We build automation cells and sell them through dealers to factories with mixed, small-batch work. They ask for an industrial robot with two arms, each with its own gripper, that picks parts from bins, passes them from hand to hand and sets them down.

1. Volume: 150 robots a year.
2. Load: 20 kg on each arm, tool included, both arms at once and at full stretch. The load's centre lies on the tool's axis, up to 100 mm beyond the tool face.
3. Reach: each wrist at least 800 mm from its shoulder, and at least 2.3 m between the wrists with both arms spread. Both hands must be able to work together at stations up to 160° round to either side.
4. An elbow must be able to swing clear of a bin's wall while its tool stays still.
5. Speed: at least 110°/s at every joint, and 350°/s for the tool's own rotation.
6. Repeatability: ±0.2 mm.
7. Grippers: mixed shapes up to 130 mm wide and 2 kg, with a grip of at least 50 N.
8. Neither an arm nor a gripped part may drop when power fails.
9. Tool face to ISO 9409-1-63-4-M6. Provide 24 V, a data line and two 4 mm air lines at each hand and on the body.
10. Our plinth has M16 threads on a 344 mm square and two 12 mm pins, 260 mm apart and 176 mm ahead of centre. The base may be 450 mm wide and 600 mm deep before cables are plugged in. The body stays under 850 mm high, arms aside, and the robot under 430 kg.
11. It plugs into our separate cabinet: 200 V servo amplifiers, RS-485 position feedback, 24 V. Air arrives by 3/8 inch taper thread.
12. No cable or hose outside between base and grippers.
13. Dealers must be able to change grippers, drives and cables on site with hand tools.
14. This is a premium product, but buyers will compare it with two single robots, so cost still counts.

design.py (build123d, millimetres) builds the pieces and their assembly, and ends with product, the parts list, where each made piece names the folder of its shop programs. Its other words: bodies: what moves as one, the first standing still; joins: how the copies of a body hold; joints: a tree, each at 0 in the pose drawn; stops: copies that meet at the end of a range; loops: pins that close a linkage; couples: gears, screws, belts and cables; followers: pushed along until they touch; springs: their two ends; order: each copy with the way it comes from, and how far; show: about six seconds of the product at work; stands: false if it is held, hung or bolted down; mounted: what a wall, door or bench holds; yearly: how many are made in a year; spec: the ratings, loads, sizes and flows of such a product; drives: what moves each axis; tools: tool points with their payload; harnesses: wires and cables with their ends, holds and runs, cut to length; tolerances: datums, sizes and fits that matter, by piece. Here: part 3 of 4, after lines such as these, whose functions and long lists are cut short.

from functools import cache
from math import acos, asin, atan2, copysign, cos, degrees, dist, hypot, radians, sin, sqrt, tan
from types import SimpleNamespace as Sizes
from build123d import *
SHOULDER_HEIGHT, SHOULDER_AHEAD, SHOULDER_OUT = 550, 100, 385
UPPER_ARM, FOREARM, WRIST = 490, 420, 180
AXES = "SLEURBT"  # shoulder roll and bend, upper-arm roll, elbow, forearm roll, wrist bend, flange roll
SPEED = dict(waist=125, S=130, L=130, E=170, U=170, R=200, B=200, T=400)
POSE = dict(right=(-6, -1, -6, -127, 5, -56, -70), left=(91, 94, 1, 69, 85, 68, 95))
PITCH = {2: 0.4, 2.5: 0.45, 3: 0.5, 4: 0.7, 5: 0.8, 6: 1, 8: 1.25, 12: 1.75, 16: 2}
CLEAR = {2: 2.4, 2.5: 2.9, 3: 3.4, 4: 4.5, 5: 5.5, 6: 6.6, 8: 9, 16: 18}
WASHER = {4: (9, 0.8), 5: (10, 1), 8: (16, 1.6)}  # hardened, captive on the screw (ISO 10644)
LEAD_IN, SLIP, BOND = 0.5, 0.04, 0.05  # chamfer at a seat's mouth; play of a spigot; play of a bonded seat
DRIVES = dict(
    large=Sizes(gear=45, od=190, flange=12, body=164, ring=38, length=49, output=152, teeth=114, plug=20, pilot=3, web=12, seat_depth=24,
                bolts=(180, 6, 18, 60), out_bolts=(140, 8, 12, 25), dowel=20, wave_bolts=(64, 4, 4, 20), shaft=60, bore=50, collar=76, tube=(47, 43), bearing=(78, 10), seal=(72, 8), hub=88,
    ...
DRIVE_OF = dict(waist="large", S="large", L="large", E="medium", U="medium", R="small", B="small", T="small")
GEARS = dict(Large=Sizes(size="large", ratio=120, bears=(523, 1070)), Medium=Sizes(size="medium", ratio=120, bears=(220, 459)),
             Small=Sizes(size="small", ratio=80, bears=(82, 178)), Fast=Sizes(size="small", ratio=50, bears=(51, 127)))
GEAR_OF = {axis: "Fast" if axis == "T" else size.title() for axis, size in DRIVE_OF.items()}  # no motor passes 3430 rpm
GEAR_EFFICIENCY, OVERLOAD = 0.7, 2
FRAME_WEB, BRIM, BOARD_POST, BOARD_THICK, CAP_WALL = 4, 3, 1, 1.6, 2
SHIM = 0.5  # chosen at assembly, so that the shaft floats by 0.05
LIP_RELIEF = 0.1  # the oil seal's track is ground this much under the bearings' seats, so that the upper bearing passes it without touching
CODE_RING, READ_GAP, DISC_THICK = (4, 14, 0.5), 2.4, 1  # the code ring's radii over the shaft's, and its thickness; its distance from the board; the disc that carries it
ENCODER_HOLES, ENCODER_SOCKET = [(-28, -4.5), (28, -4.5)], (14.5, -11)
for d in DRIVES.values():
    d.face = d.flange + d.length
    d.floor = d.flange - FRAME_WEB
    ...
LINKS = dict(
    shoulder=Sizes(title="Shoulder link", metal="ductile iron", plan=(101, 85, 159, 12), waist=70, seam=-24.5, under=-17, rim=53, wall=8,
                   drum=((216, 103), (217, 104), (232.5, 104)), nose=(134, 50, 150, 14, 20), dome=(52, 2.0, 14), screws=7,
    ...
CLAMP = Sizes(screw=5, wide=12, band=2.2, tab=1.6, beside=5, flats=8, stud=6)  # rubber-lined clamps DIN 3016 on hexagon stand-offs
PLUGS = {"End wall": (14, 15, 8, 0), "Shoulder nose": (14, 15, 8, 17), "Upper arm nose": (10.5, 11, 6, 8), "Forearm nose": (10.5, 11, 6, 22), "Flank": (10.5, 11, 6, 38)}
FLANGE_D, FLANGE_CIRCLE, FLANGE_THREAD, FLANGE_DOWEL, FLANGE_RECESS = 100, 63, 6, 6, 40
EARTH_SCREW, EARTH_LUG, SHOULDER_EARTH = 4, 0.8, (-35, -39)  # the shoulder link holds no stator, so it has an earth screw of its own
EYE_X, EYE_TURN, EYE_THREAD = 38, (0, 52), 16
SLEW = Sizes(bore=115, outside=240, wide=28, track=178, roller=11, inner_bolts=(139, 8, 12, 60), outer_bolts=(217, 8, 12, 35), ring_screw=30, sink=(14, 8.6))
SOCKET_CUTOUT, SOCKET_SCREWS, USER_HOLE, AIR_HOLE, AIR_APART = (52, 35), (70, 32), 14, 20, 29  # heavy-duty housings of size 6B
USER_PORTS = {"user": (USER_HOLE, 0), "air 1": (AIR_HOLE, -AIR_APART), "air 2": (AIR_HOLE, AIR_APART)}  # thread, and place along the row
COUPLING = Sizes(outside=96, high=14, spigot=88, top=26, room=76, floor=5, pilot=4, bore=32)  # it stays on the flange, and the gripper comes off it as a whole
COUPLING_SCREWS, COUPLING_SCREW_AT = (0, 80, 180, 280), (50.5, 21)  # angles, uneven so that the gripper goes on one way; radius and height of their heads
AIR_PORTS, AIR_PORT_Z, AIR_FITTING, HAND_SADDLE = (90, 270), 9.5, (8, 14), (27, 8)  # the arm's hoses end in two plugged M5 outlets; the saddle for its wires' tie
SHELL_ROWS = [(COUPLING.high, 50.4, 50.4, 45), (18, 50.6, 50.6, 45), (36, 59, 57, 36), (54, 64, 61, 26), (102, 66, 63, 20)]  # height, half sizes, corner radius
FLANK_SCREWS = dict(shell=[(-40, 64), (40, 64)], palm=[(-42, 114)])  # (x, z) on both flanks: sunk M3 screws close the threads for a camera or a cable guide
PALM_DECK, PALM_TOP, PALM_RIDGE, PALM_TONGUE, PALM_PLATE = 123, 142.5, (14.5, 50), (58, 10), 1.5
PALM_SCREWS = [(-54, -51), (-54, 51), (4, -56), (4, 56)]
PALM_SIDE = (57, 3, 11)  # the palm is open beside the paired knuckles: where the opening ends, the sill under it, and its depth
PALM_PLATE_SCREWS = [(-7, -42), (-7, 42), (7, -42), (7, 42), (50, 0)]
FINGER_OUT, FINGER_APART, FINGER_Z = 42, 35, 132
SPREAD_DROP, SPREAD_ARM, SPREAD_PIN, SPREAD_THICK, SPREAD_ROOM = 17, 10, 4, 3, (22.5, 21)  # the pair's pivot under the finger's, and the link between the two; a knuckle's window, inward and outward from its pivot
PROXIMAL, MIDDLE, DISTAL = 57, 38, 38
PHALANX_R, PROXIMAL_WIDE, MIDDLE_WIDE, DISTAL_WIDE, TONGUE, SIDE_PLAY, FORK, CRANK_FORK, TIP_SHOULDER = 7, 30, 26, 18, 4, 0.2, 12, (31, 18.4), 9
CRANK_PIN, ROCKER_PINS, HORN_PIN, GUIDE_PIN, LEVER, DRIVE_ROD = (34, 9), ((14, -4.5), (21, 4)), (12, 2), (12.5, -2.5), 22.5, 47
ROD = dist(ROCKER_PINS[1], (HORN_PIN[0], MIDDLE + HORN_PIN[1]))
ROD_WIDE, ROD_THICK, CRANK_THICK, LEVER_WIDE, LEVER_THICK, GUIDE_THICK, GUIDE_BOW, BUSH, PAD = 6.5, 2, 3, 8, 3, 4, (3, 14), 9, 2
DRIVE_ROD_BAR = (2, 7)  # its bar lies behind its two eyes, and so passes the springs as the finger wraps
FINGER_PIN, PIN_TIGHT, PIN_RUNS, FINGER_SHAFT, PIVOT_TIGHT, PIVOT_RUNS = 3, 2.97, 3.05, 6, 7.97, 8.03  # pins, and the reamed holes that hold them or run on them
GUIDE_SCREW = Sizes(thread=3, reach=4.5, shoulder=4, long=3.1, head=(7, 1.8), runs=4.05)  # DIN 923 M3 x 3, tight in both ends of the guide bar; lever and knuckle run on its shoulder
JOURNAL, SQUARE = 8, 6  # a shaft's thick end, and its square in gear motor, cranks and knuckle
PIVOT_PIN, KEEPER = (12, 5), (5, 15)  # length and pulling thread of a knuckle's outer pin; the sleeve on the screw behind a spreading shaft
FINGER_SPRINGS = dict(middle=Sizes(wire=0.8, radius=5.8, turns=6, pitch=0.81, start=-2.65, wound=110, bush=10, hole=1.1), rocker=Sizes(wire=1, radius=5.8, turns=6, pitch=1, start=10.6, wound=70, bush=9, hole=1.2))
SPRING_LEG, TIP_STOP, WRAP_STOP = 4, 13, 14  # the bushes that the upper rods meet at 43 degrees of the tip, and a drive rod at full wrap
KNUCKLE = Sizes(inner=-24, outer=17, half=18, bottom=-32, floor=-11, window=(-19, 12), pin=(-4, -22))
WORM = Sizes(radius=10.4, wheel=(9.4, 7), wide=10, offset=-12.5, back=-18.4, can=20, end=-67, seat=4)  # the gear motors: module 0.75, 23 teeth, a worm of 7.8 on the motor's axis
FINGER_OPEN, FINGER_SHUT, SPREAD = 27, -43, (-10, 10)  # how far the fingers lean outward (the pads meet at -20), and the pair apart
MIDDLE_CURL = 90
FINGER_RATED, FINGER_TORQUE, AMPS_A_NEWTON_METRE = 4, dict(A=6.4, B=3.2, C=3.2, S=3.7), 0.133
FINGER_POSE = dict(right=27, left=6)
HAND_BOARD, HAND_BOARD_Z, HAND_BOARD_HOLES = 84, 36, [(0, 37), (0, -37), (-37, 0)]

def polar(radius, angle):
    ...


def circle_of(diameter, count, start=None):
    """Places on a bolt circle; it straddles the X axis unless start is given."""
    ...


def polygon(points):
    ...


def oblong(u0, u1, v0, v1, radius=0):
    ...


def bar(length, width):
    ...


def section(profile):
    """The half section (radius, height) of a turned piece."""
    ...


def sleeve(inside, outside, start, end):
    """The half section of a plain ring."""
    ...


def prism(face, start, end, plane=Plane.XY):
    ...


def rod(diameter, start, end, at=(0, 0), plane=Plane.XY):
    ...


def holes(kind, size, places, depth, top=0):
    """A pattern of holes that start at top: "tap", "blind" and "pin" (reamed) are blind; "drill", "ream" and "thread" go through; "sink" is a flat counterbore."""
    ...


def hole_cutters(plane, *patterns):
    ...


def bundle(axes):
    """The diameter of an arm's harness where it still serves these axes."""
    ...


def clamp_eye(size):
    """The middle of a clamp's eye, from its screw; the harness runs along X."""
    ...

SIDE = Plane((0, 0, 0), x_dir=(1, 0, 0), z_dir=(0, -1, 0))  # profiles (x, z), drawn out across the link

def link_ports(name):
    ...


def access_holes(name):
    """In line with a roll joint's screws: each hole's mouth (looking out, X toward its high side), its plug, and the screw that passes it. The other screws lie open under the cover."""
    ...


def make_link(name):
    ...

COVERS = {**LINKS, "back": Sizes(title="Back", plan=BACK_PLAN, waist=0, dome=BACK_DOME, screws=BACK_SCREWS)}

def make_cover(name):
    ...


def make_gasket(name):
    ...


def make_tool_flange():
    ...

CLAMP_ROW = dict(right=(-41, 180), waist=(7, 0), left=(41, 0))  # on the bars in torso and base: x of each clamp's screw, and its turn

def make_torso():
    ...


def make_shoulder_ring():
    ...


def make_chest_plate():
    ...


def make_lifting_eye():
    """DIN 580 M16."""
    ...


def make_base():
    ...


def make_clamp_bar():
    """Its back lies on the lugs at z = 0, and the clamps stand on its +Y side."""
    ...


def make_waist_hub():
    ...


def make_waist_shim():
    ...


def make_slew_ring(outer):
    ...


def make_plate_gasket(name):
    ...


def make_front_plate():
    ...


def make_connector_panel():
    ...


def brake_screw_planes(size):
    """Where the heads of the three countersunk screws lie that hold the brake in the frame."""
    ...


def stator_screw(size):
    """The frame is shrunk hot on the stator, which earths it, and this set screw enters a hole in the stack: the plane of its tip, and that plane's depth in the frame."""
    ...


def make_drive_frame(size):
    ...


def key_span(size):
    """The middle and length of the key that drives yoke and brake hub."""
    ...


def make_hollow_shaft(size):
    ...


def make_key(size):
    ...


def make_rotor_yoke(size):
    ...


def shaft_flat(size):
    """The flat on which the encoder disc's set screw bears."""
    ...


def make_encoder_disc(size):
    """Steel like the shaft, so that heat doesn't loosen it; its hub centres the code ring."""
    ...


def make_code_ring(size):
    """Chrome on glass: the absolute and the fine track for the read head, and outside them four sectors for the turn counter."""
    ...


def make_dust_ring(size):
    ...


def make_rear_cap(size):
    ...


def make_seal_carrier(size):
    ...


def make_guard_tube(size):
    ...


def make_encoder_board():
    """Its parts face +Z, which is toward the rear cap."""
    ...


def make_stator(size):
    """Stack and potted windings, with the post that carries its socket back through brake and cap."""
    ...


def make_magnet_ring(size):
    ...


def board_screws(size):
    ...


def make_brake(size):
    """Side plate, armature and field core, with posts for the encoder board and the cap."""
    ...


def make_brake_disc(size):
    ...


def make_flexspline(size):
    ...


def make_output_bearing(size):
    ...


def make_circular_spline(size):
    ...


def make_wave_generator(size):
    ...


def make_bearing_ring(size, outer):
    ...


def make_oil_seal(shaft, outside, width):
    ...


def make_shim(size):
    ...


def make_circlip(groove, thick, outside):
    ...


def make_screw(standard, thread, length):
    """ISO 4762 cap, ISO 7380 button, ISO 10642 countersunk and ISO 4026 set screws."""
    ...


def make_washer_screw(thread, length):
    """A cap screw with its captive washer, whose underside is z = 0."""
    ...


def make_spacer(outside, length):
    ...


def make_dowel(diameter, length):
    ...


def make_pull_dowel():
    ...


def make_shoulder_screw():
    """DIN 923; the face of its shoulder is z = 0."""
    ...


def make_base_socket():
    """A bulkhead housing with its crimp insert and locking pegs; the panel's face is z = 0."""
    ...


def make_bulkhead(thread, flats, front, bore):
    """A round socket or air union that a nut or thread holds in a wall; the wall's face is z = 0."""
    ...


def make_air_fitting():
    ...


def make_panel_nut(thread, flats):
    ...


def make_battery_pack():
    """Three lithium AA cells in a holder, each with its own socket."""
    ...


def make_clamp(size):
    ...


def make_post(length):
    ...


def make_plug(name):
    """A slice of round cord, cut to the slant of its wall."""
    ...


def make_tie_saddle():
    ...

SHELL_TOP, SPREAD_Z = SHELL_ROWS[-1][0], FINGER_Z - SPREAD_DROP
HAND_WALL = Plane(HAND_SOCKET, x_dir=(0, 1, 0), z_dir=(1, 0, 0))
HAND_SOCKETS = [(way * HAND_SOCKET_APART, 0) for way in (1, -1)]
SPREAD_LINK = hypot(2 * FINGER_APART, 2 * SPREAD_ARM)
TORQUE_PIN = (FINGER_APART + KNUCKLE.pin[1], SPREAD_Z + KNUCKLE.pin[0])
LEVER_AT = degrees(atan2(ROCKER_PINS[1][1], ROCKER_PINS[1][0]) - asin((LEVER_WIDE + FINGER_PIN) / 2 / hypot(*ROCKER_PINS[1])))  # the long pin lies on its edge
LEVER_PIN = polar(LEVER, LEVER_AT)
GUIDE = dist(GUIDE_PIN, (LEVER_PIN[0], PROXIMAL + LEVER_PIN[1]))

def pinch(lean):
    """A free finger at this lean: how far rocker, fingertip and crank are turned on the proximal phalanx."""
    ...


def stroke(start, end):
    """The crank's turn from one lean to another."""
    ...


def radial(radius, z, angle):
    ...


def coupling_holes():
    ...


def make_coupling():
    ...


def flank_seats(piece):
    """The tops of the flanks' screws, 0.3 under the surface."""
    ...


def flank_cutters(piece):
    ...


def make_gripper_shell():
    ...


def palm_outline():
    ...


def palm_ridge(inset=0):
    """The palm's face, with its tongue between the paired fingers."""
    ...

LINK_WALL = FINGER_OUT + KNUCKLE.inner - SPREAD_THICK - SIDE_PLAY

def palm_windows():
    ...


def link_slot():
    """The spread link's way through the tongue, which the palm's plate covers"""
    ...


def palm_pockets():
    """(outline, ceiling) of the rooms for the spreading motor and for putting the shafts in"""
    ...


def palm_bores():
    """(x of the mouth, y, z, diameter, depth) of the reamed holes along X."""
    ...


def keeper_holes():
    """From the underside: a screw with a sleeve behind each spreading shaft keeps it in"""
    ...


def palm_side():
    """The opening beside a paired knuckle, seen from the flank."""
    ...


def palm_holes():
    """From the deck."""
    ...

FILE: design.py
def make_palm():
    with BuildPart() as palm:
        extrude(Plane.XY.offset(SHELL_TOP) * palm_outline(), PALM_DECK - SHELL_TOP)
        extrude(Plane.XY.offset(PALM_DECK) * palm_ridge(), PALM_TOP - PALM_DECK)
        for window in (*palm_windows(), link_slot()):
            extrude(Plane.XY.offset(SHELL_TOP) * window, PALM_TOP - SHELL_TOP, mode=Mode.SUBTRACT)
        for way in (1, -1):
            extrude(SIDE.offset(way * SHELL_ROWS[-1][2]) * palm_side(), -way * PALM_SIDE[2], mode=Mode.SUBTRACT)
        for outline, ceiling in palm_pockets():
            extrude(Plane.XY.offset(SHELL_TOP) * outline, ceiling - SHELL_TOP, mode=Mode.SUBTRACT)
        add([rod(d, *sorted((x, x - depth * x / abs(x))), (y, z), Plane.YZ) for x, y, z, d, depth in palm_bores()], mode=Mode.SUBTRACT)
        add(hole_cutters(Plane.XY.offset(PALM_DECK), *palm_holes()), mode=Mode.SUBTRACT)
        add(hole_cutters(Plane((WORM.seat, *TORQUE_PIN), z_dir=(-1, 0, 0)), holes("thread", 3, [(0, 0)], 13)), mode=Mode.SUBTRACT)
        add(hole_cutters(Plane((0, 0, SHELL_TOP), x_dir=(1, 0, 0), z_dir=(0, 0, -1)), keeper_holes()), mode=Mode.SUBTRACT)
        add(rod(6, -70, -11, TORQUE_PIN, Plane.YZ), mode=Mode.SUBTRACT)
        for cutter in flank_cutters("palm"):
            add(cutter, mode=Mode.SUBTRACT)
    return palm.part


def make_palm_plate():
    with BuildPart() as plate:
        extrude(palm_ridge(), PALM_PLATE)
        with Locations(PALM_PLATE_SCREWS):
            Hole(CLEAR[3] / 2)
    return plate.part


def make_palm_pad():
    """The heads of the plate's screws lie in its holes."""
    with BuildPart() as pad:
        extrude(palm_ridge(1), PAD)
        with Locations(PALM_PLATE_SCREWS):
            Hole(6.5 / 2)
    return pad.part


def square(side):
    return oblong(-side / 2, side / 2, -side / 2, side / 2)


def knuckle_outline():
    k = KNUCKLE
    return polygon([(k.inner, k.bottom), (k.outer, k.bottom, -4), (k.outer, 9, 9), (-12, 9, 6), (k.inner, -2, 4)])


def knuckle_plan():
    return oblong(KNUCKLE.inner, KNUCKLE.outer, -KNUCKLE.half, KNUCKLE.half, 3.5)


def knuckle_cuts():
    """The fork and the window for the gear case, seen along the finger."""
    fork, case = PROXIMAL_WIDE / 2 + SIDE_PLAY, WORM.wide / 2 + 0.05
    return oblong(KNUCKLE.window[0], 30, -fork, fork, 3.2), oblong(*KNUCKLE.window, -case, case, 2.6)


LENGTHWISE = Plane((0, 0, 0), x_dir=(1, 0, 0), z_dir=(0, 1, 0))


def make_knuckle():
    k, (fork, window) = KNUCKLE, knuckle_cuts()
    with BuildPart() as knuckle:
        extrude(knuckle_outline(), k.half, both=True)
        add(prism(knuckle_plan(), -40, 40, LENGTHWISE), mode=Mode.INTERSECT)
        add([prism(fork, k.floor, 20, LENGTHWISE), prism(window, -40, k.floor, LENGTHWISE)], mode=Mode.SUBTRACT)
        Hole(FINGER_SHAFT / 2)
        add(rod(JOURNAL, 0, k.half), mode=Mode.SUBTRACT)
        with Locations(k.pin):
            Hole(PIN_TIGHT / 2)
        add(rod(GUIDE_SCREW.runs, -k.half, 0, GUIDE_PIN), mode=Mode.SUBTRACT)
        add([rod(PIVOT_TIGHT, 0, k.outer, (-SPREAD_DROP, 0), Plane.YZ), prism(Pos(-SPREAD_DROP, 0) * square(SQUARE), k.inner, 0, Plane.YZ)], mode=Mode.SUBTRACT)
        add([rod(SPREAD_PIN - 0.03, k.inner, k.window[0], (way * SPREAD_ARM - SPREAD_DROP, 0), Plane.YZ) for way in (1, -1)], mode=Mode.SUBTRACT)
    return knuckle.part


HEEL = [(-PHALANX_R, -4, 5), (2, 0.02 - FORK, 2), (PHALANX_R, 0.02 - FORK, 0.5)]  # meets the floor of the fork below, so that the finger can't bend back


def spring_wrap(name, angle=0):
    """A return spring's turns with the piece that it drives at this angle; the rocker's has its free leg on the long pin."""
    s, (x, y) = FINGER_SPRINGS[name], ROCKER_PINS[1]
    leg = degrees(atan2(y, x) + asin((s.radius + (s.wire + FINGER_PIN) / 2) / hypot(x, y))) if name == "rocker" else 90
    return s.turns + (leg + angle - 90) / 360


def spring_end(name, angle=0):
    """The height of a return spring's second leg."""
    return FINGER_SPRINGS[name].start - FINGER_SPRINGS[name].pitch * spring_wrap(name, angle)


def phalanx(name):
    """outline, width, pin holes (x, y, diameter), forks (y0, y1, z0, z1), and the holes for spring legs (spring, y, height, direction)."""
    r, wide, narrow, (deep, cranks) = PHALANX_R, MIDDLE_WIDE / 2 + SIDE_PLAY, TONGUE / 2 + BUSH + SIDE_PLAY, CRANK_FORK
    if name == "proximal":
        return Sizes(outline=bar(PROXIMAL, 2 * r), wide=PROXIMAL_WIDE, pins=[(0, 0, FINGER_SHAFT), (0, PROXIMAL, PIN_TIGHT)],
                     forks=[(-FORK, deep, -cranks / 2, cranks / 2), (PROXIMAL - FORK, PROXIMAL + FORK, -wide, wide)], legs=[(s, PROXIMAL - FORK, s.start, -1) for s in FINGER_SPRINGS.values()])
    if name == "middle":
        return Sizes(outline=polygon([*HEEL, (r, MIDDLE + r, r - 0.1), (-r, MIDDLE + r, r - 0.1)]), wide=MIDDLE_WIDE, pins=[(0, 0, PIN_RUNS), (0, MIDDLE, PIN_TIGHT)],
                     forks=[(y - FORK, y + FORK, -narrow, narrow) for y in (0, MIDDLE)], legs=[(FINGER_SPRINGS["middle"], FORK, round(spring_end("middle"), 1), 1)])
    x, y = HORN_PIN
    outline = polygon([(-r, -r, 6), (x + 3.4, y - 2.8, 3), (x + 3.4, y + 2.8, 2.8), (r, 8, 6), (r, 18, 20), (-3, DISTAL, 2), (-r, DISTAL, 1)])
    return Sizes(outline=outline, wide=DISTAL_WIDE, pins=[(0, 0, PIN_RUNS), (x, y, PIN_RUNS)], forks=[], legs=[])


def make_phalanx(name):
    p = phalanx(name)
    with BuildPart() as link:
        extrude(p.outline, p.wide / 2, both=True)
        for y0, y1, z0, z1 in p.forks:
            extrude(Plane.XY.offset(z0) * oblong(-20, 20, y0, y1), z1 - z0, mode=Mode.SUBTRACT)
        if name == "distal":
            add([prism(oblong(-30, 30, -30, TIP_SHOULDER), *span) for span in ((TONGUE / 2, 20), (-20, -TONGUE / 2))], mode=Mode.SUBTRACT)
        for x, y, diameter in p.pins:
            with Locations((x, y)):
                Hole(diameter / 2)
        if name == "proximal":
            add(rod(JOURNAL, 0, p.wide), mode=Mode.SUBTRACT)
        for s, y, z, way in p.legs:
            add(rod(s.hole, 0, SPRING_LEG + 1.5, plane=Plane((s.radius, y, z), z_dir=(0, way, 0))), mode=Mode.SUBTRACT)
    return link.part


def flat_link(name):
    """outline, thickness and pin holes (x, y, diameter) of the links that are cut from sheet."""
    if name == "crank":
        outline = Rot(0, 0, degrees(atan2(CRANK_PIN[1], CRANK_PIN[0]))) * polygon([(-7, -7.4, 6.4), (hypot(*CRANK_PIN) + 3.8, -3.3, 3.1), (hypot(*CRANK_PIN) + 3.8, 3.3, 3.1), (-7, 7.4, 6.4)])
        return Sizes(outline=outline, thick=CRANK_THICK, pins=[(*CRANK_PIN, PIN_RUNS)])
    if name == "rocker":
        return Sizes(outline=Face(polygon([(0, 0), *ROCKER_PINS]).outer_wire().offset_2d(3.6)), thick=TONGUE, pins=[(*p, PIN_RUNS) for p in ((0, 0), *ROCKER_PINS)])
    if name == "guide":  # bowed round the proximal phalanx's hub
        outline = Face(Wire.make_polygon([(0, 0), GUIDE_BOW, (0, GUIDE)], close=False).offset_2d(ROD_WIDE / 2))
        return Sizes(outline=outline if outline.normal_at().Z > 0 else -outline, thick=GUIDE_THICK, pins=[(0, y, GUIDE_SCREW.thread) for y in (0, GUIDE)])
    if name == "lever":
        return Sizes(outline=bar(LEVER, LEVER_WIDE), thick=LEVER_THICK, pins=[(0, 0, PIN_RUNS), (0, LEVER, GUIDE_SCREW.runs)])
    if name == "drive":
        (inner, back), eye = DRIVE_ROD_BAR, ROD_WIDE / 2
        end = [(inner, 2 * eye, 2), (-eye, eye - 1.2, 3), (-eye, -eye, 3), (back, -eye, 6)]
        return Sizes(outline=polygon([*end, *[(x, DRIVE_ROD - y, radius) for x, y, radius in reversed(end)]]), thick=ROD_THICK, pins=[(0, y, PIN_TIGHT) for y in (0, DRIVE_ROD)])
    if name == "rod":
        return Sizes(outline=bar(ROD, ROD_WIDE), thick=ROD_THICK, pins=[(0, 0, PIN_TIGHT), (0, ROD, PIN_TIGHT)])
    return Sizes(outline=bar(SPREAD_LINK, SPREAD_PIN + 4.5), thick=SPREAD_THICK, pins=[(0, y, SPREAD_PIN + 0.05) for y in (0, SPREAD_LINK)])


def make_flat_link(name):
    p = flat_link(name)
    with BuildPart() as link:
        extrude(p.outline, p.thick)
        if name == "crank":
            extrude(square(SQUARE), p.thick, mode=Mode.SUBTRACT)
        for x, y, diameter in p.pins:
            with Locations((x, y)):
                Hole(diameter / 2)
    return link.part


SPREAD_SHAFT = FINGER_OUT + KNUCKLE.window[0] - 0.2 - (WORM.seat - WORM.wide)
SPREAD_BITE = KNUCKLE.window[0] - KNUCKLE.inner  # the square in the knuckle; the shaft slides back this far in the gear motor while the fingers go in


def square_shaft(name):
    """The half section, and the squares (side, from, to) that are milled on it."""
    r, thick, end = (FINGER_SHAFT - SLIP) / 2, (JOURNAL - SLIP) / 2, 2 * KNUCKLE.half + 2.2
    if name == "spread":
        head, tip = WORM.wide + SPREAD_BITE + SIDE_PLAY, SPREAD_SHAFT - SPREAD_BITE
        return [(0, 0), (thick, 0), (thick, SPREAD_SHAFT, -0.3), (0, SPREAD_SHAFT)], [(SQUARE - SLIP / 2, tip, SPREAD_SHAFT), (SQUARE - SLIP / 2, 0, head)]
    start, stop = (KNUCKLE.half + way * (WORM.wide / 2 + CRANK_THICK + 3 * SIDE_PLAY) for way in (-1, 1))
    return [(0, -1.5), (5, -1.5), (5, 0), (thick, 0), (thick, stop, -0.3), (r, stop), (r, end, -0.3), (0, end)], [(SQUARE - SLIP / 2, start, stop)]


CLIP_GROOVE = (4, 2 * KNUCKLE.half + 0.15, 0.75)  # DIN 6799 4


def make_square_shaft(name):
    profile, squares = square_shaft(name)
    with BuildPart() as shaft:
        revolve(section(profile))
        if name == "finger":
            revolve(sleeve(CLIP_GROOVE[0], JOURNAL, CLIP_GROOVE[1], sum(CLIP_GROOVE[1:])), mode=Mode.SUBTRACT)
        for side, start, stop in squares:
            with BuildSketch(Plane.XY.offset(start)):
                Circle(JOURNAL)
                Rectangle(side, side, mode=Mode.SUBTRACT)
            extrude(amount=stop - start, mode=Mode.SUBTRACT)
    return shaft.part


PADS_OF = dict(Phalanx=(MIDDLE_WIDE, 22), Fingertip=(DISTAL_WIDE, DISTAL - TIP_SHOULDER - 1))

def make_pad(name):
    with BuildPart() as pad:
        with BuildSketch():
            RectangleRounded(*PADS_OF[name], 3)
        extrude(amount=PAD)
    return pad.part


def spring_legs(name, angle):
    """Where each leg leaves the coil, looking along it, and its length."""
    s, around = FINGER_SPRINGS[name], 360 * spring_wrap(name, angle)
    return [(Plane((s.radius, 0, s.start), z_dir=(0, -1, 0)), FORK + SPRING_LEG),
            (Plane((*polar(s.radius, around), spring_end(name, angle)), z_dir=(*polar(1, around + 90), 0)), LEVER if name == "rocker" else FORK + SPRING_LEG)]


def make_return_spring(name, angle):
    """A torsion spring as it sits; curling the finger winds it up."""
    s = FINGER_SPRINGS[name]
    half = s.wire / 2 + 0.02
    with BuildPart() as spring:
        revolve(sleeve(2 * (s.radius - half), 2 * (s.radius + half), spring_end(name, angle) - half, s.start + half))
        add([rod(s.wire, 0, length, plane=leg) for leg, length in spring_legs(name, angle)])
    return spring.part


def make_worm_motor():
    w = WORM
    with BuildPart() as case:
        extrude(polygon([(w.back, KNUCKLE.bottom), (w.radius, KNUCKLE.bottom), (w.radius, w.radius, w.radius - 0.2), (w.back, w.radius, 5)]), w.wide / 2, both=True)
        add(prism(oblong(w.back, w.radius + 1, -w.wide / 2, w.wide / 2, 2.5), -40, 40, LENGTHWISE), mode=Mode.INTERSECT)
        add(rod(w.can, w.end, KNUCKLE.bottom, (w.offset, 0), LENGTHWISE))
        Hole(5.02)
        Cylinder(w.wheel[0] + 0.2, w.wheel[1] + 0.1, mode=Mode.SUBTRACT)
        with Locations(KNUCKLE.pin):
            Hole(PIN_RUNS / 2)
    return case.part


def make_worm_wheel():
    """The gear motor's hollow output."""
    with BuildPart() as wheel:
        Cylinder(5, WORM.wide)
        Cylinder(*WORM.wheel)
        extrude(square(SQUARE), WORM.wide, both=True, mode=Mode.SUBTRACT)
    return wheel.part


def make_gripper_board():
    with BuildPart() as board:
        with BuildSketch():
            Circle(HAND_BOARD / 2)
        extrude(amount=BOARD_THICK)
        with Locations(HAND_BOARD_HOLES):
            Hole(3.2 / 2)
    return board.part


# ================================================================ pieces
PIECES, MAKERS = {}, {}
WHITE, BLUE, BLACK = "#e6e6dc paint", "#2f5ca8 paint", "#1e1e20 paint"


def made(name, material, finish, maker, *sizes, **more):
    MAKERS[name], PIECES[name] = (maker, sizes), dict(folder=name.lower().replace(" ", "_"), material=material, finish=finish, **more)


def bought(name, sold_as, maker, *sizes, **more):
    MAKERS[name], PIECES[name] = (maker, sizes), dict(bought=sold_as, **more)
    return name


def thread(size, start, end, male=False, pitch=None):
    return {"male": male, "d": size, "pitch": pitch or PITCH[size], "from": list(start), "to": list(end)}


def screw(size, length, standard="ISO4762"):
    kind = dict(ISO4762="Cap", ISO7380="Button", ISO10642="Countersunk", ISO4026="Set")[standard]
    return bought(f"{kind} screw M{size}x{length}", f"{standard} M{size}x{length}", make_screw, standard, size, length)


def washer_screw(size, length):
    return bought(f"Washer screw M{size}x{length}", f"socket cap screw M{size} x {length}, class 12.9, with captive hardened washer", make_washer_screw, size, length,
                  material="alloy steel", finish="blackened steel", threads=[thread(size, (0, 0, 0), (0, 0, WASHER[size][1] - length), True)])


def dowel(size, length):
    return bought(f"Dowel {size}x{length}", f"ISO2338 {size}x{length}", make_dowel, size, length)


def hard_dowel(size, length):
    return bought(f"Hardened dowel {size}x{length}", f"hardened dowel pin ISO 8734 {size} x {length}", make_dowel, size, length, material="bearing steel", finish="bright steel")


def clamp(size):
    return bought(f"Harness clamp {size}", f"cable clamp DIN 3016, {size} x {CLAMP.wide}, steel band with rubber lining", make_clamp, size, material="steel DC01", finish="black rubber", grams=size // 2 + 2)


def post(length):
    c = CLAMP
    return bought(f"Stand-off M{c.screw}x{length}", f"hexagon stand-off M{c.screw} x {length}, male and female", make_post, length, material="free-cutting steel 11SMnPb30", finish="zinc steel",
                  threads=[thread(c.screw, (0, 0, 0), (0, 0, -c.stud), True), thread(c.screw, (0, 0, length), (0, 0, length - c.stud - 3))])


def spacer(outside, length):
    return bought(f"Spacer {outside}x{length}", f"plain spacer 3.2 x {outside} x {length}", make_spacer, outside, length, material="PA6", finish="black plastic")


made("Base", "cast iron", WHITE, make_base)
made("Front plate", "steel DC01", WHITE, make_front_plate)
made("Connector panel", "steel DC01", WHITE, make_connector_panel)
for name in ("chest", "front", "panel"):
    made(f"{name.title()} gasket", "rubber NBR", "black rubber", make_plate_gasket, name)
made("Clamp bar", "mild steel S235", "zinc steel", make_clamp_bar)
made("Waist hub", "steel C45", "blackened steel", make_waist_hub)
made("Waist shim", "stainless steel 304", "stainless steel", make_waist_shim)
for ring, grams in (("outer", 3970), ("inner", 2830)):
    bought(f"Waist bearing {ring} ring", f"bolted crossed roller bearing {SLEW.bore} x {SLEW.outside} x {SLEW.wide}, sealed, counterbored holes in both rings, static 135 kN and 12000 N m",
           make_slew_ring, ring == "outer", grams=grams, material="bearing steel", finish="bright steel")
made("Torso", "cast iron", WHITE, make_torso)
made("Chest plate", "steel DC01", WHITE, make_chest_plate)
made("Shoulder ring", "ductile iron", WHITE, make_shoulder_ring)
made("Tool flange", "steel C45", "blackened steel", make_tool_flange)
for name, link in LINKS.items():
    made(link.title, link.metal, WHITE, make_link, name)
for name in PLUGS:
    made(f"{name} plug", "rubber EPDM", WHITE.replace("paint", "rubber"), make_plug, name)
for name, cover in COVERS.items():
    made(f"{cover.title} cover", "aluminium A356", BLUE, make_cover, name)
    made(f"{cover.title} gasket", "rubber NBR", "black rubber", make_gasket, name)

# Grams of the bought parts: stator, magnets, brake, brake disc, flexspline, output bearing, circular spline, wave generator, ball bearing, oil seal, nose seal.
GRAMS = dict(large=(1750, 310, 2300, 160, 420, 2600, 2850, 900, 104, 14, 9), medium=(830, 140, 900, 75, 180, 1050, 950, 280, 34, 4, 5), small=(400, 65, 410, 45, 110, 540, 520, 130, 26, 3, 3))
for size, d in DRIVES.items():
    title, grams = size.title(), GRAMS[size]
    motor = f"frameless servo motor {d.stator[0]} x {d.stator[2]}, bore {d.yoke}, 200 V {d.watts} W, {d.torque} N m"
    brake = f"spring-applied brake {d.brake_torque} N m, 24 V {d.brake_watts} W, bore {d.shaft}"
    bearing = f"thin section ball bearing {d.shaft} x {d.bearing[0]} x {d.bearing[1]}, clearance C3, sealed 2RZ, greased for life"
    made(f"{title} drive frame", "aluminium A356", "aluminium", make_drive_frame, size)
    made(f"{title} hollow shaft", "alloy steel 42CrMo4", "bright steel", make_hollow_shaft, size)
    made(f"{title} rotor yoke", "steel C45", "blackened steel", make_rotor_yoke, size)
    made(f"{title} encoder disc", "steel C45", "blackened steel", make_encoder_disc, size)
    made(f"{title} seal carrier", "aluminium 6061-T6", "aluminium", make_seal_carrier, size)
    made(f"{title} dust ring", "aluminium 6061-T6", "aluminium", make_dust_ring, size)
    made(f"{title} rear cap", "aluminium 6061-T6", "aluminium", make_rear_cap, size)
    made(f"{title} guard tube", "acetal (POM)", "white plastic", make_guard_tube, size)
    bought(f"{title} stator", motor, make_stator, size, material="laminated silicon steel and copper, potted", finish="copper", grams=grams[0])
    bought(f"{title} rotor", motor, make_magnet_ring, size, material="neodymium magnets", finish="nickel", grams=grams[1])
    bought(f"{title} brake", brake, make_brake, size, material="mild steel S235", finish="zinc steel", grams=grams[2],
           threads=[thread(2, (*p, d.board_at), (*p, d.board_at + 6)) for p in board_screws(size)] + [thread(3, (*p, d.back + CAP_WALL), (*p, d.back + CAP_WALL + 6)) for p in d.cap_screws]
           + [thread(3, plane.offset((d.brake[0] - d.body) / 2 + 0.2).origin, plane.offset(-12).origin) for plane in brake_screw_planes(size)])
    bought(f"{title} brake disc", brake, make_brake_disc, size, material="steel hub, lined disc", finish="blackened steel", grams=grams[3])
    bought(f"{title} code ring", f"reflective code disc for the iC-PZ205, absolute 20 bit, with sector track, {d.shaft + 2 * CODE_RING[0]} x {d.shaft + 2 * CODE_RING[1]}", make_code_ring, size,
           material="glass", finish="chrome")
    bought(f"{title} bearing outer ring", bearing, make_bearing_ring, size, True, grams=round(0.6 * grams[8]), material="bearing steel", finish="bright steel")
    bought(f"{title} bearing inner ring", bearing, make_bearing_ring, size, False, grams=round(0.4 * grams[8]), material="bearing steel", finish="bright steel")
    bought(f"{title} oil seal", f"shaft seal {d.shaft} x {d.seal[0]} x {d.seal[1]}, FKM", make_oil_seal, d.shaft - LIP_RELIEF, *d.seal, material="rubber FKM", finish="brown rubber", grams=grams[9])
    bought(f"{title} nose seal", f"shaft seal {d.nose} x {d.nose_seal[0]} x {d.nose_seal[1]}, FKM", make_oil_seal, d.nose, *d.nose_seal, material="rubber FKM", finish="brown rubber", grams=grams[10])
    bought(f"{title} key", f"parallel key DIN 6885 A {d.key[0]} x {d.key[0]} x {key_span(size)[1]:g}", make_key, size, material="steel C45", finish="bright steel")
    bought(f"{title} shim", f"shim ring DIN 988 {d.shaft} x {d.shim} x {SHIM}", make_shim, size, material="spring steel", finish="bright steel")
    bought(f"{title} circlip", f"external circlip DIN 471 {d.shaft} x {d.clip[1]}", make_circlip, *d.clip, d.shaft + 7, material="spring steel", finish="blackened steel", flexible=True)
for title, g in GEARS.items():
    d, grams, steel = DRIVES[g.size], GRAMS[g.size], dict(material="alloy steel", finish="bright steel")
    gear = f"strain wave reducer, hat type {d.gear} with crossed roller bearing, lip seal and O-rings, {g.ratio} to 1, peak {g.bears[1]} N m"
    bought(f"{title} flexspline", gear, make_flexspline, g.size, grams=grams[4], **steel)
    bought(f"{title} output bearing", gear, make_output_bearing, g.size, grams=grams[5], **steel)
    bought(f"{title} circular spline", gear, make_circular_spline, g.size, grams=grams[6], **steel,
           threads=[thread(d.out_bolts[1], (*p, d.face), (*p, d.face - 2 * d.out_bolts[1])) for p in circle_of(d.out_bolts[0], d.out_bolts[2])])
    bought(f"{title} wave generator", gear, make_wave_generator, g.size, grams=grams[7], **steel)

bought("Lifting eye", "eye bolt DIN580 M16, 700 kg, steel C15E", make_lifting_eye, material="forged steel C15E", finish=WHITE, grams=273, threads=[thread(EYE_THREAD, (0, 0, -27), (0, 0, 0), True)])
bought("Base socket", "heavy-duty bulkhead connector, size 6B, 55 crimp contacts and earth, 250 V 10 A", make_base_socket, material="die-cast aluminium", finish="grey paint", grams=190)
bought("User socket", "round panel socket, 5 contacts, 9 A, M14 x 1", make_bulkhead, USER_HOLE, 17, 16, 10, material="brass", finish="nickel", grams=22, threads=[thread(USER_HOLE, (0, 0, -12), (0, 0, 0), True, 1)])
bought("Air union", "bulkhead air union, 3/8 taper thread with plug to 4 mm hose", make_bulkhead, AIR_HOLE, 24, 16, 15, material="brass", finish="nickel", grams=55, threads=[thread(AIR_HOLE, (0, 0, -12), (0, 0, 0), True, 1)])
for size, flats in ((USER_HOLE, 17), (AIR_HOLE, 24)):
    bought(f"Panel nut M{size}", f"panel nut M{size} x 1", make_panel_nut, size, flats, material="brass", finish="nickel", threads=[thread(size, (0, 0, 0), (0, 0, 4), pitch=1)])
bought("Encoder battery", "backup battery pack in a closed case, three lithium cells 3.6 V, each with a resettable fuse", make_battery_pack, material="ABS", finish="grey plastic", grams=95)
bought("Air fitting", "swivelling push-in fitting for 4 mm hose, M5 with sealant", make_air_fitting, material="brass", finish="nickel", grams=4, threads=[thread(5, (0, 0, -3.5), (0, 0, 0), True)])
bought("Tie saddle", "cable tie mount for an M3 screw", make_tie_saddle, material="PA6", finish="white plastic", grams=1)

made("Gripper coupling", "aluminium 6061-T6", "anodised aluminium", make_coupling)
made("Gripper shell", "aluminium A356", BLACK, make_gripper_shell)
made("Palm", "aluminium 6061-T6", "#202022 anodised", make_palm)
made("Palm plate", "stainless steel 304", "stainless steel", make_palm_plate)
made("Palm pad", "rubber NBR", "black rubber", make_palm_pad)
made("Knuckle", "aluminium 6061-T6", "anodised aluminium", make_knuckle)
for name in ("proximal", "middle", "distal"):
    made(f"{name.title()} phalanx", "aluminium 6061-T6", "#202022 anodised", make_phalanx, name)
for name, title in dict(crank="Finger crank", rocker="Finger rocker", drive="Finger drive rod", rod="Finger rod", lever="Finger lever", guide="Finger guide bar", spread="Spread link").items():
    made(title, "stainless steel 420" if name in ("crank", "rocker") else "stainless steel 304", "stainless steel", make_flat_link, name)
for name in ("finger", "spread"):
    made(f"{name.title()} shaft", "alloy steel 42CrMo4", "blackened steel", make_square_shaft, name)
for name in PADS_OF:
    made(f"{name} pad", "rubber NBR", "black rubber", make_pad, name)
made("Encoder board", "FR4", "green plastic", make_encoder_board)
made("Gripper board", "FR4", "green plastic", make_gripper_board)
FINGER_MOTOR = "worm gear motor 24 V 12 W with planetary stage and encoder, self-locking, 4 N m, 12 rpm, hollow shaft 6 square"
bought("Finger motor", FINGER_MOTOR, make_worm_motor, material="steel", finish="blackened steel", grams=95)
bought("Finger worm wheel", FINGER_MOTOR, make_worm_wheel, material="hardened steel", finish="bright steel", grams=14)
for title, name, angle in (("Middle", "middle", 0), *[(f"{side.title()} rocker", "rocker", pinch(lean).rocker) for side, lean in FINGER_POSE.items()]):
    s = FINGER_SPRINGS[name]
    bought(f"{title} spring", f"torsion spring, music wire {s.wire}, {s.turns} coils of {2 * s.radius:g}, wound up {s.wound + angle:.0f} degrees as it sits", make_return_spring, name, angle,
           material="spring steel", finish="bright steel", flexible=True)
bought("Shoulder screw", "shoulder screw DIN 923 M3 x 3", make_shoulder_screw, material="alloy steel", finish="bright steel", threads=[thread(GUIDE_SCREW.thread, (0, 0, 0), (0, 0, -GUIDE_SCREW.reach), True)])
bought("Pull dowel", f"hardened dowel pin {JOURNAL} x {PIVOT_PIN[0]} with M{PIVOT_PIN[1]} pulling thread", make_pull_dowel, material="bearing steel", finish="bright steel",
       threads=[thread(PIVOT_PIN[1], (0, 0, PIVOT_PIN[0]), (0, 0, 0))])
bought("Shaft clip", "DIN6799 4", make_circlip, CLIP_GROOVE[0], 0.7, 9.3, flexible=True)
bought("Gripper socket", "M12 panel socket, 4 contacts", make_bulkhead, 12, 14, 16, 9, material="brass", finish="nickel", grams=16, threads=[thread(12, (0, 0, -12), (0, 0, 0), True, 1)])


# ================================================================ where the copies stand, what moves, and the order of assembly
PLACES = {}
BODIES = {"base": []}
JOINS, JOINTS, COUPLES, MOTORS, LOOPS, STOPS, FOLLOWERS, SPRINGS, TOOLS, ORDER = ([] for _ in range(10))
UP, DOWN, FLIP = (0, 0, 1), (0, 0, -1), Rot(180, 0, 0)


def point(place, *local):
    return [round(v, 7) for v in (place * Pos(*local)).position]


def way(place, *local):
    return [round(v, 10) for v in ((place * Pos(*local)).position - place.position).normalized()]


def put(name, place, body):
    """Stands a copy at a place, and gives its name."""
    PLACES.setdefault(name, []).append(place)
    BODIES.setdefault(body, []).append(f"{name}-{len(PLACES[name])}")
    return BODIES[body][-1]


def step(steps, copies, place, direction, travel):
    steps.append({"put": copies, "from": way(place, *direction), "travel": travel} if any("put" in s for s in steps) else {"put": copies})
    return copies


def fit(steps, name, place, body, direction=UP, travel=60):
    """Stands a copy at a place, and brings it there along one of its own directions."""
    return step(steps, [put(name, place, body)], place, direction, travel)[0]


def fasten(steps, name, place, spots, z, body, free=1):
    return step(steps, [put(name, place * Pos(*spot[:2], z), body) for spot in spots], place, UP, MAKERS[name][1][-1] + free)


def bring(steps, name, group, place, direction, travel):
    steps.append({"group": name, "steps": group})
    step(steps, [f"@{name}"], place, direction, travel)


def hinge(name, on, moves, place, axis=UP, **more):
    JOINTS.append(dict(name=name, type="hinge", on=on, moves=moves, at=point(place, 0, 0, 0), axis=way(place, *axis), **more))


@cache
def arm_frames(side):
    """The seven links' frames: X along the arm, Z along the bend axes; S stands in the middle of the torso, the others on L, U and B."""
    frame = Plane((0, -SHOULDER_AHEAD, SHOULDER_HEIGHT), x_dir=(1 if side == "left" else -1, 0, 0), z_dir=(0, -1, 0)).location
    frames = [frame]
    for k, angle in enumerate(POSE[side]):
        frames.append(frames[-1] * (Pos((SHOULDER_OUT, UPPER_ARM, FOREARM)[k // 2], 0, 0) * Rot(0, 0, angle) if k % 2 else Rot(angle, 0, 0)))
    return frames


def link_place(side, name):
    k = list(LINKS).index(name)
    out, up = (0, 1) if k % 2 else ((SHOULDER_OUT, UPPER_ARM, FOREARM)[k // 2], -1), (-1, 1, 1, -1, -1, 1)[k]
    return arm_frames(side)[k + 1] * Plane((out[0], 0, 0), x_dir=(out[1], 0, 0), z_dir=(0, 0, up)).location


def actuator(steps, name, axis, place, turned_place, holder, driven):
    """Builds an actuator aside and bolts it into its casting. place: its frame; turned_place: its output; holder, driven: their bodies."""
    size, kind = DRIVE_OF[axis], GEAR_OF[axis]
    d, gear, title, rotor, aside, spindle = DRIVES[size], GEARS[kind], size.title(), f"{name} rotor", [], []
    frame = fit(aside, f"{title} drive frame", place, holder)
    stator = fit(aside, f"{title} stator", place, holder, DOWN, 80)
    tip, wall = stator_screw(size)
    fasten(aside, screw(3, int(wall - 0.3), "ISO4026"), place * tip.location, [(0, 0)], int(wall - 0.3), holder, 2)
    JOINS.append([fit(aside, f"{title} oil seal", place * Pos(0, 0, d.flange - d.seal[1] - 2), holder), frame, "press"])
    shaft = fit(spindle, f"{title} hollow shaft", place, rotor)

    def bearing(steps, z, direction):
        """Pressed on the shaft by its inner ring; the outer one slides into the frame, so that no force passes the balls."""
        outer, inner = step(steps, [put(f"{title} bearing {ring} ring", place * Pos(0, 0, z), body) for ring, body in (("outer", holder), ("inner", rotor))], place, direction, 100)
        JOINS.extend([[inner, shaft, "press"], [outer, frame, "glue"]])

    bearing(spindle, d.flange, DOWN)
    bring(aside, f"{name} shaft", spindle, place, UP, 100)  # a fitting sleeve covers groove, flat and keyway while they pass the seal
    bearing(aside, d.hub_end, DOWN)
    key = put(f"{title} key", place, rotor)
    aside.append({"put": [key], "path": [[v * (d.key[1] + 0.5) for v in way(place, 1, 0, 0)], [v * 70 for v in way(place, *DOWN)]]})
    cup, coded = [], []
    yoke = fit(cup, f"{title} rotor yoke", place, rotor)
    magnets = fit(cup, f"{title} rotor", place, rotor)
    bring(aside, f"{name} yoke", cup, place, DOWN, 80)
    brake, _ = step(aside, [put(f"{title} brake", place, holder), put(f"{title} brake disc", place, rotor)], place, DOWN, 60)
    for plane in brake_screw_planes(size):
        fasten(aside, screw(3, 10, "ISO10642"), place * plane.location, [(0, 0)], 0, holder)
    fit(aside, f"{title} shim", place * Pos(0, 0, d.clip_at), rotor, DOWN, 40)
    clip = fit(aside, f"{title} circlip", place * Pos(0, 0, d.clip_at - d.clip[1]), rotor, DOWN, 40)
    JOINS.append([fit(aside, f"{title} dust ring", place, holder, DOWN, 40), brake, "glue"])
    board = fit(aside, "Encoder board", place * Pos(0, d.board_y, d.board_at) * Rot(0, 180, 0), holder, UP, 20)
    fasten(aside, screw(2, 6), PLACES["Encoder board"][-1], ENCODER_HOLES, BOARD_THICK, holder)
    disc = fit(coded, f"{title} encoder disc", place, rotor)
    code = fit(coded, f"{title} code ring", place, rotor)
    bring(aside, f"{name} encoder disc", coded, place, DOWN, 40)
    fasten(aside, screw(3, 5, "ISO4026"), place * shaft_flat(size).location, [(0, 0)], 5, rotor)
    fit(aside, f"{title} rear cap", place, holder, DOWN, 30)
    fasten(aside, screw(3, 6, "ISO7380"), place * FLIP, d.cap_screws, -d.back, holder)
    flexspline, _, output, wave = step(aside, [put(f"{kind} flexspline", place, holder), put(f"{kind} output bearing", place, holder),
                                               put(f"{kind} circular spline", turned_place, driven), put(f"{kind} wave generator", place, rotor)], place, UP, 60)
    fasten(aside, screw(d.wave_bolts[1], d.wave_bolts[3]), place, circle_of(d.wave_bolts[0], d.wave_bolts[2]), d.plug_floor, rotor)
    JOINS.extend([[stator, frame, "press"], [magnets, yoke, "glue"], [code, disc, "glue"], [clip, shaft, "snap"]])
    if axis != "waist":  # the waist's hub has no room for dowels; it is steel on steel, and its screws grip with three times the peak torque
        dowels = fasten(aside, hard_dowel(d.out_bolts[1], d.dowel), turned_place, circle_of(d.out_bolts[0], 2, 0), d.face - d.dowel / 2, driven)
        JOINS.extend([pin, output, "press"] for pin in dowels)

    bring(steps, f"{name} actuator", aside, place, UP, 145)
    fasten(steps, screw(d.bolts[1], d.bolts[3]), place, circle_of(d.bolts[0], d.bolts[2]), d.flange + d.ring, holder)
    hinge(rotor, holder, rotor, place)
    # The flexspline is held, so the output follows the motor at one turn in ratio + 1.
    sense = round(Vector(JOINTS[[j["name"] for j in JOINTS].index(name)]["axis"]).dot(Vector(way(place, *UP)))) * (-1 if axis == "L" else 1)
    COUPLES.append(dict(follows=rotor, drive=name, ratio=sense * (gear.ratio + 1), between=[wave, flexspline if axis == "L" else output], unit=True))
    rated, peak = (min(limit, int(share * d.torque * (gear.ratio + 1) * GEAR_EFFICIENCY)) for limit, share in zip(gear.bears, (1, OVERLOAD)))
    MOTORS.append(dict(joint=name, by=[stator, magnets], rated=rated, peak=peak, speed=SPEED[axis], brake=True))
    return Sizes(d=d, title=title, place=place, turned=turned_place, driven=driven, stator=stator, brake=brake, board=board)


def lead_in(name, place, body, *way_out):
    """A screw that is led in by these points, from the nearest to one outside, and then goes straight home."""
    stations = [point(place, 0, 0, 0), *way_out]
    ORDER.append({"put": [put(name, place, body)], "path": [[b - a for a, b in zip(*leg)] for leg in zip(stations, stations[1:])]})


def bolt_roll(side, name, link, body):
    """Screws a link to a roll joint's output, and plugs the holes that the driver has used. The shoulder's iron bears the heads without washers."""
    roll, access, place = link_ports(name)[1], access_holes(name), link_place(side, name)
    _, size, _, length = roll.drive.out_bolts
    bolt, seats = (screw if name == "shoulder" else washer_screw)(size, length), place * roll.plane.offset(-roll.depth).location * FLIP
    for z, y in roll.holes[0].places:
        through = [(seats.inverse() * place * hole.mouth.location).position.Z for hole in access if hole.passes == (z, y)]
        if through:
            fasten(ORDER, bolt, seats, [(z, y)], 0, body, round(through[0]))
        else:
            lead_in(bolt, seats * Pos(z, y), body, point(seats, z, y, length + 6), *[point(seats, up, y * 2 / 3, 3.3 * length) for up in (z + 10, 150)])
    JOINS.extend([fit(ORDER, f"{hole.plug} plug", place * hole.mouth.location, body, UP, 15), link, "press"] for hole in access)


def clamp_harness(steps, place, axes, body):
    """Screws a clamp down for a harness that still serves these axes; gives the hold."""
    size = int(bundle(axes))
    copy = fit(steps, clamp(size), place, body, UP, 30)
    fasten(steps, screw(CLAMP.screw, 8), place, [(0, 0)], CLAMP.tab, body)
    return dict(by=copy, at=point(place, *clamp_eye(size)), along=way(place, 1, 0, 0))


def clamp_row(steps, place, body):
    return {column: clamp_harness(steps, place * Pos(0, x) * Rot(0, 0, angle), AXES * (column in POSE), body) for column, (x, angle) in CLAMP_ROW.items()}


def seal_output(steps, axis, place, link, body):
    """Presses the seal's carrier, with the guard tube and the seal in it, into a driven link. place: the gear's output."""
    d, title, aside = DRIVES[DRIVE_OF[axis]], DRIVE_OF[axis].title(), []
    carrier = fit(aside, f"{title} seal carrier", place, body)
    tube = fit(aside, f"{title} guard tube", place, body, DOWN, 20)
    seal = fit(aside, f"{title} nose seal", place * Pos(0, 0, d.nose_top) * FLIP, body, UP, 130)
    bring(steps, f"{body} {axis} seal", aside, place, DOWN, 80)
    JOINS.extend([[tube, carrier, "press"], [seal, carrier, "press"], [carrier, link, "press"]])


def hang(unit, axis, name, place):
    """Puts the next link, with its seal and guard tube, onto an output."""
    aside = []
    link = fit(aside, name, place, unit.driven)
    seal_output(aside, axis, unit.turned, link, unit.driven)
    bring(ORDER, f"{unit.driven} on {axis}", aside, unit.turned, UP, 150)
    return link


def seat_place(side, name, end):
    """Where an actuator stands as this link sees it; end 0 is the bend joint, 1 the roll joint."""
    link = LINKS[name]
    _, role, seat = (link.bend, link.roll)[end]
    out = 1 if role == "frame" else -1
    plane = Plane((seat, 0, 0), x_dir=(0, 0, 1), z_dir=(out, 0, 0)) if end else Plane((0, 0, seat), x_dir=(1, 0, 0), z_dir=(0, 0, -out))
    return link_place(side, name) * plane.location


def finger(name, side, root, carrier, torque):
    """One underactuated finger: the crank closes it with its pad parallel until a phalanx meets the work, and then the next ones go on."""
    lean, angles = FINGER_POSE[side], pinch(FINGER_POSE[side])
    steps, first = [], root * Rot(0, 0, -lean)
    second, third = first * Pos(0, PROXIMAL, 0), first * Pos(0, PROXIMAL + MIDDLE, 0)
    cranked, rocked, tip = first * Rot(0, 0, angles.crank), second * Rot(0, 0, angles.rocker), third * Rot(0, 0, angles.tip)
    crank, proximal, middle, distal, rocker, lever, guide = (f"{name} {part}" for part in ("crank", "proximal", "middle", "distal", "rocker", "lever", "guide"))
    along, back, half, beside = (0, 1, 0), (1, 0, 0), KNUCKLE.half, TONGUE / 2 + 0.1
    lever_z = -beside - BUSH
    guide_top = lever_z - (GUIDE_SCREW.long - LEVER_THICK) / 2

    def pin(place, length, body, *holders, start=None, kind=dowel):
        copy = fit(steps, kind(FINGER_PIN, length), place * Pos(0, 0, start or -length / 2), body, DOWN if start else UP, 40)
        JOINS.extend([copy, holder, "press"] for holder in holders)
        return copy

    def link(body, driver, follower, start, end):
        """A bar between two pins; gives its place."""
        hinge(body, driver, body, start)
        LOOPS.append(dict(between=[body, follower], at=point(end, 0, 0, 0), axis=way(end, *UP)))
        run = (start.inverse() * end).position
        return start * Rot(0, 0, -degrees(atan2(run.X, run.Y)))

    hinge(name, carrier, crank, root, range=[stroke(lean, FINGER_OPEN), stroke(lean, FINGER_SHUT)])  # the pinch's stroke; the crank runs on by up to 46 degrees as the finger wraps
    hinge(proximal, crank, proximal, root)
    hinge(middle, proximal, middle, second, range=[0, MIDDLE_CURL])
    hinge(distal, middle, distal, third)
    hinge(rocker, proximal, rocker, second)
    hinge(lever, rocker, lever, second, DOWN, range=[0, MIDDLE_CURL])

    knuckle = fit(steps, "Knuckle", root, carrier)
    motor = step(steps, [put("Finger motor", root, carrier), put("Finger worm wheel", cranked, crank)], root, (0, -1, 0), 45)
    pin(root * Pos(*KNUCKLE.pin), 2 * half, carrier, knuckle)
    step(steps, [put("Finger crank", cranked * Pos(0, 0, z), crank) for z in (WORM.wide / 2 + SIDE_PLAY, -WORM.wide / 2 - SIDE_PLAY - CRANK_THICK)], root, along, 30)
    links = [fit(steps, "Proximal phalanx", first, proximal, along, 45)]
    shaft = fit(steps, "Finger shaft", cranked * Pos(0, 0, half) * FLIP, crank, DOWN, 40)
    JOINS.append([fit(steps, "Shaft clip", first * Pos(0, 0, half - CLIP_GROOVE[1] - 0.7) * Rot(0, 0, 150), crank, (*polar(1, 120), 0), 12), shaft, "snap"])
    springs = {}
    for kind, title, z, length in (("middle", "Middle", lever_z + LEVER_THICK + 0.05, BUSH - LEVER_THICK), ("rocker", f"{side.title()} rocker", beside + ROD_THICK, BUSH - ROD_THICK)):
        springs[kind], _ = step(steps, [put(f"{title} spring", second, proximal), put(spacer(FINGER_SPRINGS[kind].bush, length), second * Pos(0, 0, z), proximal)], second, along, 30)
    fit(steps, spacer(WRAP_STOP, ROD_THICK), second * Pos(0, 0, beside), proximal, along, 20)
    fit(steps, "Finger rocker", rocked * Pos(0, 0, -TONGUE / 2), rocker, back, 20)
    steering, laid = [], link(guide, carrier, lever, root * Pos(*GUIDE_PIN), rocked * Pos(*LEVER_PIN))
    fit(steering, "Finger guide bar", laid * Pos(0, 0, guide_top - GUIDE_THICK), guide)
    stop = fit(steering, "Finger lever", rocked * Pos(0, 0, lever_z) * Rot(0, 0, LEVER_AT - 90), lever, UP, 10)
    fit(steering, "Shoulder screw", laid * Pos(0, GUIDE, guide_top), guide, UP, 10)
    bring(steps, f"{name} steering", steering, root, back, 20)
    fit(steps, "Shoulder screw", laid * Pos(0, 0, guide_top - GUIDE_THICK) * FLIP, guide, UP, 10)
    links.append(fit(steps, "Middle phalanx", second, middle, along, 35))
    pin(second, PROXIMAL_WIDE, proximal, links[0], kind=hard_dowel)
    step(steps, [put(spacer(TIP_STOP, BUSH), third * Pos(0, 0, z), middle) for z in (beside, -beside - BUSH)], third, along, 20)
    links.append(fit(steps, "Distal phalanx", tip, distal, along, 35))
    pin(third, MIDDLE_WIDE, middle, links[1], kind=hard_dowel)
    for title, body, driver, follower, start, end, length, z in (("Finger drive rod", f"{name} lower rod", crank, rocker, cranked * Pos(*CRANK_PIN), rocked * Pos(*ROCKER_PINS[0]), 18, None),
                                                                 ("Finger rod", f"{name} upper rod", rocker, distal, rocked * Pos(*ROCKER_PINS[1]), tip * Pos(*HORN_PIN), 18, lever_z)):
        laid = link(body, driver, follower, start, end)
        rods = step(steps, [put(title, laid * Pos(0, 0, z), body) for z in (beside, -beside - ROD_THICK)], laid, back, 20)
        long_pin = pin(start, length, body, *rods, start=z, kind=hard_dowel)
        pin(end, 8, body, *rods)
    for pad, place, y, body, under in zip(("Phalanx", "Phalanx", "Fingertip"), (first, second, tip), (PROXIMAL - FORK - 11, MIDDLE / 2 - 2, (DISTAL + TIP_SHOULDER) / 2), (proximal, middle, distal), links):
        JOINS.append([fit(steps, f"{pad} pad", place * Pos(-PHALANX_R, y, 0) * Rot(0, -90, 0), body, UP, 10), under, "glue"])

    for joint, pair in ((middle, [links[1], links[0]]), (lever, [stop, long_pin])):
        STOPS.append(dict(joint=joint, at=0, between=pair))
        FOLLOWERS.append(dict(joint=joint, between=pair, toward=-1))
    for kind, driven, angle in (("middle", middle, 0), ("rocker", f"{name} upper rod", angles.rocker)):
        ends = [point(second * leg.location, 0, 0, length) for leg, length in spring_legs(kind, angle)]
        SPRINGS.append({"copy": springs[kind], "from": [proximal, ends[0]], "to": [driven, ends[1]]})
    MOTORS.append(dict(joint=name, by=motor, rated=min(FINGER_RATED, torque), peak=torque, speed=70, brake=True))  # its brake is the self-locking worm
    return Sizes(steps=steps, knuckle=knuckle, motor=motor[0], place=root)

def gripper(side, place, body):
    aside, fingers = [], {}
    palm = fit(aside, "Palm", place, body)
    motor_place = place * Plane((WORM.seat - WORM.wide / 2, FINGER_APART, SPREAD_Z), x_dir=(0, 0, 1), z_dir=(-1, 0, 0)).location
    shaft_places = {y: place * Plane((WORM.seat - WORM.wide, y, SPREAD_Z), x_dir=(0, 0, 1), z_dir=(1, 0, 0)).location for y in (FINGER_APART, -FINGER_APART)}
    motor = step(aside, [put("Finger motor", motor_place, body), put("Finger worm wheel", shaft_places[FINGER_APART] * Pos(0, 0, WORM.wide / 2), f"{side} knuckle B")], place, DOWN, 40)
    fasten(aside, screw(3, 16), motor_place, [KNUCKLE.pin], WORM.wide / 2, body)
    driver = fit(aside, "Spread shaft", shaft_places[FINGER_APART], f"{side} knuckle B", UP, 75)
    link_x = LINK_WALL + SIDE_PLAY / 2
    link_ends = [place * Pos(link_x, sign * FINGER_APART, SPREAD_Z + sign * SPREAD_ARM) * Rot(0, 90, 0) for sign in (1, -1)]
    pair = []
    for letter, out, y in (("A", -1, 0), ("B", 1, FINGER_APART), ("C", 1, -FINGER_APART)):
        root = place * Plane((out * FINGER_OUT, y, FINGER_Z), x_dir=(out, 0, 0), z_dir=(0, -out, 0)).location
        carrier = f"{side} knuckle {letter}" if y else body
        if y:
            hinge(f"{side} spread" if y > 0 else carrier, body, carrier, shaft_places[y], DOWN, **(dict(range=list(SPREAD)) if y > 0 else {}))
        f = fingers[letter] = finger(f"{side} finger {letter}", side, root, carrier, FINGER_TORQUE[letter])
        f.carrier = carrier
        if y:
            JOINS.append([fit(f.steps, dowel(SPREAD_PIN, 8), link_ends[y < 0], carrier, DOWN, 10), f.knuckle, "press"])
        if y < 0:
            fit(pair, "Spread link", link_ends[1] * Rot(0, 0, degrees(atan2(SPREAD_ARM, FINGER_APART))), f"{side} spread link", DOWN, 10)
        bring(pair if y else aside, f"{side} finger {letter}", f.steps, place, (1, 0, 0) if y else UP, 80)
    bring(aside, f"{side} finger pair", pair, place, UP, 80)
    aside[-1]["aside"] = {driver: [v * SPREAD_BITE for v in way(place, -1, 0, 0)]}
    aside.append({"put": [put("Spread shaft", shaft_places[-FINGER_APART], fingers["C"].carrier)], "path": [[v * 34 for v in way(place, -1, 0, 0)], [v * 30 for v in way(place, *DOWN)]]})
    hinge(f"{side} spread link", f"{side} knuckle B", f"{side} spread link", link_ends[0])
    LOOPS.append(dict(between=[f"{side} spread link", f"{side} knuckle C"], at=point(link_ends[1], 0, 0, 1), axis=way(link_ends[1], *UP)))
    MOTORS.append(dict(joint=f"{side} spread", by=motor, rated=FINGER_TORQUE["S"], peak=FINGER_TORQUE["S"], speed=70, brake=True))  # its brake is the worm
    for f in fingers.values():  # a screw closes each pin's pulling thread
        pivot = f.place * Pos(KNUCKLE.window[1] + SIDE_PLAY, -SPREAD_DROP, 0) * Rot(0, 90, 0)
        JOINS.append([fit(aside, "Pull dowel", pivot, f.carrier, UP, 14), f.knuckle, "press"])
        fasten(aside, screw(PIVOT_PIN[1], 8, "ISO7380"), pivot, [(0, 0)], PIVOT_PIN[0], f.carrier)
    keepers = keeper_holes()
    under = place * Pos(0, 0, SHELL_TOP - keepers.top) * FLIP
    fasten(aside, spacer(*KEEPER), under, keepers.places, 0, body, 20)
    fasten(aside, screw(3, 20), under, keepers.places, KEEPER[1], body)
    plate = fit(aside, "Palm plate", place * Pos(0, 0, PALM_TOP), body, UP, 130)
    fasten(aside, screw(3, 6, "ISO7380"), place, PALM_PLATE_SCREWS, PALM_TOP + PALM_PLATE, body)
    JOINS.append([fit(aside, "Palm pad", place * Pos(0, 0, PALM_TOP + PALM_PLATE), body, UP, 130), plate, "glue"])

    whole = []
    fit(whole, "Gripper shell", place, body)
    board = fit(whole, "Gripper board", place * Pos(0, 0, HAND_BOARD_Z), body, UP, 80)
    fasten(whole, screw(3, 6), place, HAND_BOARD_HOLES, HAND_BOARD_Z + BOARD_THICK, body)
    sockets = step(whole, [put("Gripper socket", place * HAND_WALL.location * Pos(*p), body) for p in HAND_SOCKETS], place, (1, 0, 0), 15)
    bring(whole, f"{side} palm", aside, place, UP, 60)
    fasten(whole, screw(4, 25), place, PALM_SCREWS, PALM_DECK - 5, body)
    for seat in [seat for piece in FLANK_SCREWS for seat in flank_seats(piece)]:
        fasten(whole, screw(3, 6, "ISO10642"), place * seat.location, [(0, 0)], 0, body)

    ring, outlets = [], []
    coupling = fit(ring, "Gripper coupling", place, body)
    JOINS.append([fit(ring, dowel(FLANGE_DOWEL, 10), place * Pos(*coupling_holes()[1].places[0], COUPLING.floor - 10), body, DOWN, 10), coupling, "press"])
    for angle in AIR_PORTS:
        inside = place * radial(COUPLING.room / 2 - 0.2, AIR_PORT_Z, angle).location * FLIP
        outlets.append((fit(ring, "Air fitting", inside, body, UP, 5), inside))
        fasten(ring, screw(5, 5, "ISO4026"), place * radial(COUPLING.outside / 2 - 0.5, AIR_PORT_Z, angle).location, [(0, 0)], 0, body)
    saddle_place = place * Pos(*HAND_SADDLE, COUPLING.floor) * Rot(0, 0, 90)
    saddle = fit(ring, "Tie saddle", saddle_place, body, UP, 30)
    fasten(ring, screw(3, 6), saddle_place, [(0, 0)], 3, body)
    bring(ORDER, f"{side} coupling", ring, place, UP, 20)
    bolts = fasten(ORDER, screw(FLANGE_THREAD, 12), place, circle_of(FLANGE_CIRCLE, 4), COUPLING.floor, body)
    bring(ORDER, f"{side} gripper", whole, place, UP, 45)
    for angle in COUPLING_SCREWS:
        fasten(ORDER, screw(5, 12, "ISO10642"), place * radial(*COUPLING_SCREW_AT, angle).location, [(0, 0)], 0, body)
    return Sizes(place=place, board=board, sockets=sockets, outlets=outlets, saddle=saddle, saddle_place=saddle_place, bolt=bolts[0],
                 motors={**{k: (f.motor, f.place) for k, f in fingers.items()}, "S": (motor[0], motor_place)})


def earth_screw(steps, place, body, length=8):
    return fasten(steps, screw(EARTH_SCREW, length), place, [(0, 0)], EARTH_LUG, body)[0]


def user_ports(steps, place, wall, body):
    """A user socket between two air unions, each held in the wall by a nut."""
    ports = {}
    for name, (size, shift) in USER_PORTS.items():
        ports[name] = fit(steps, "Air union" if shift else "User socket", place * Pos(shift, 0), body, UP, 15)
        fit(steps, f"Panel nut M{size}", place * Pos(shift, 0, -wall - 4), body, DOWN, 15)
    return ports
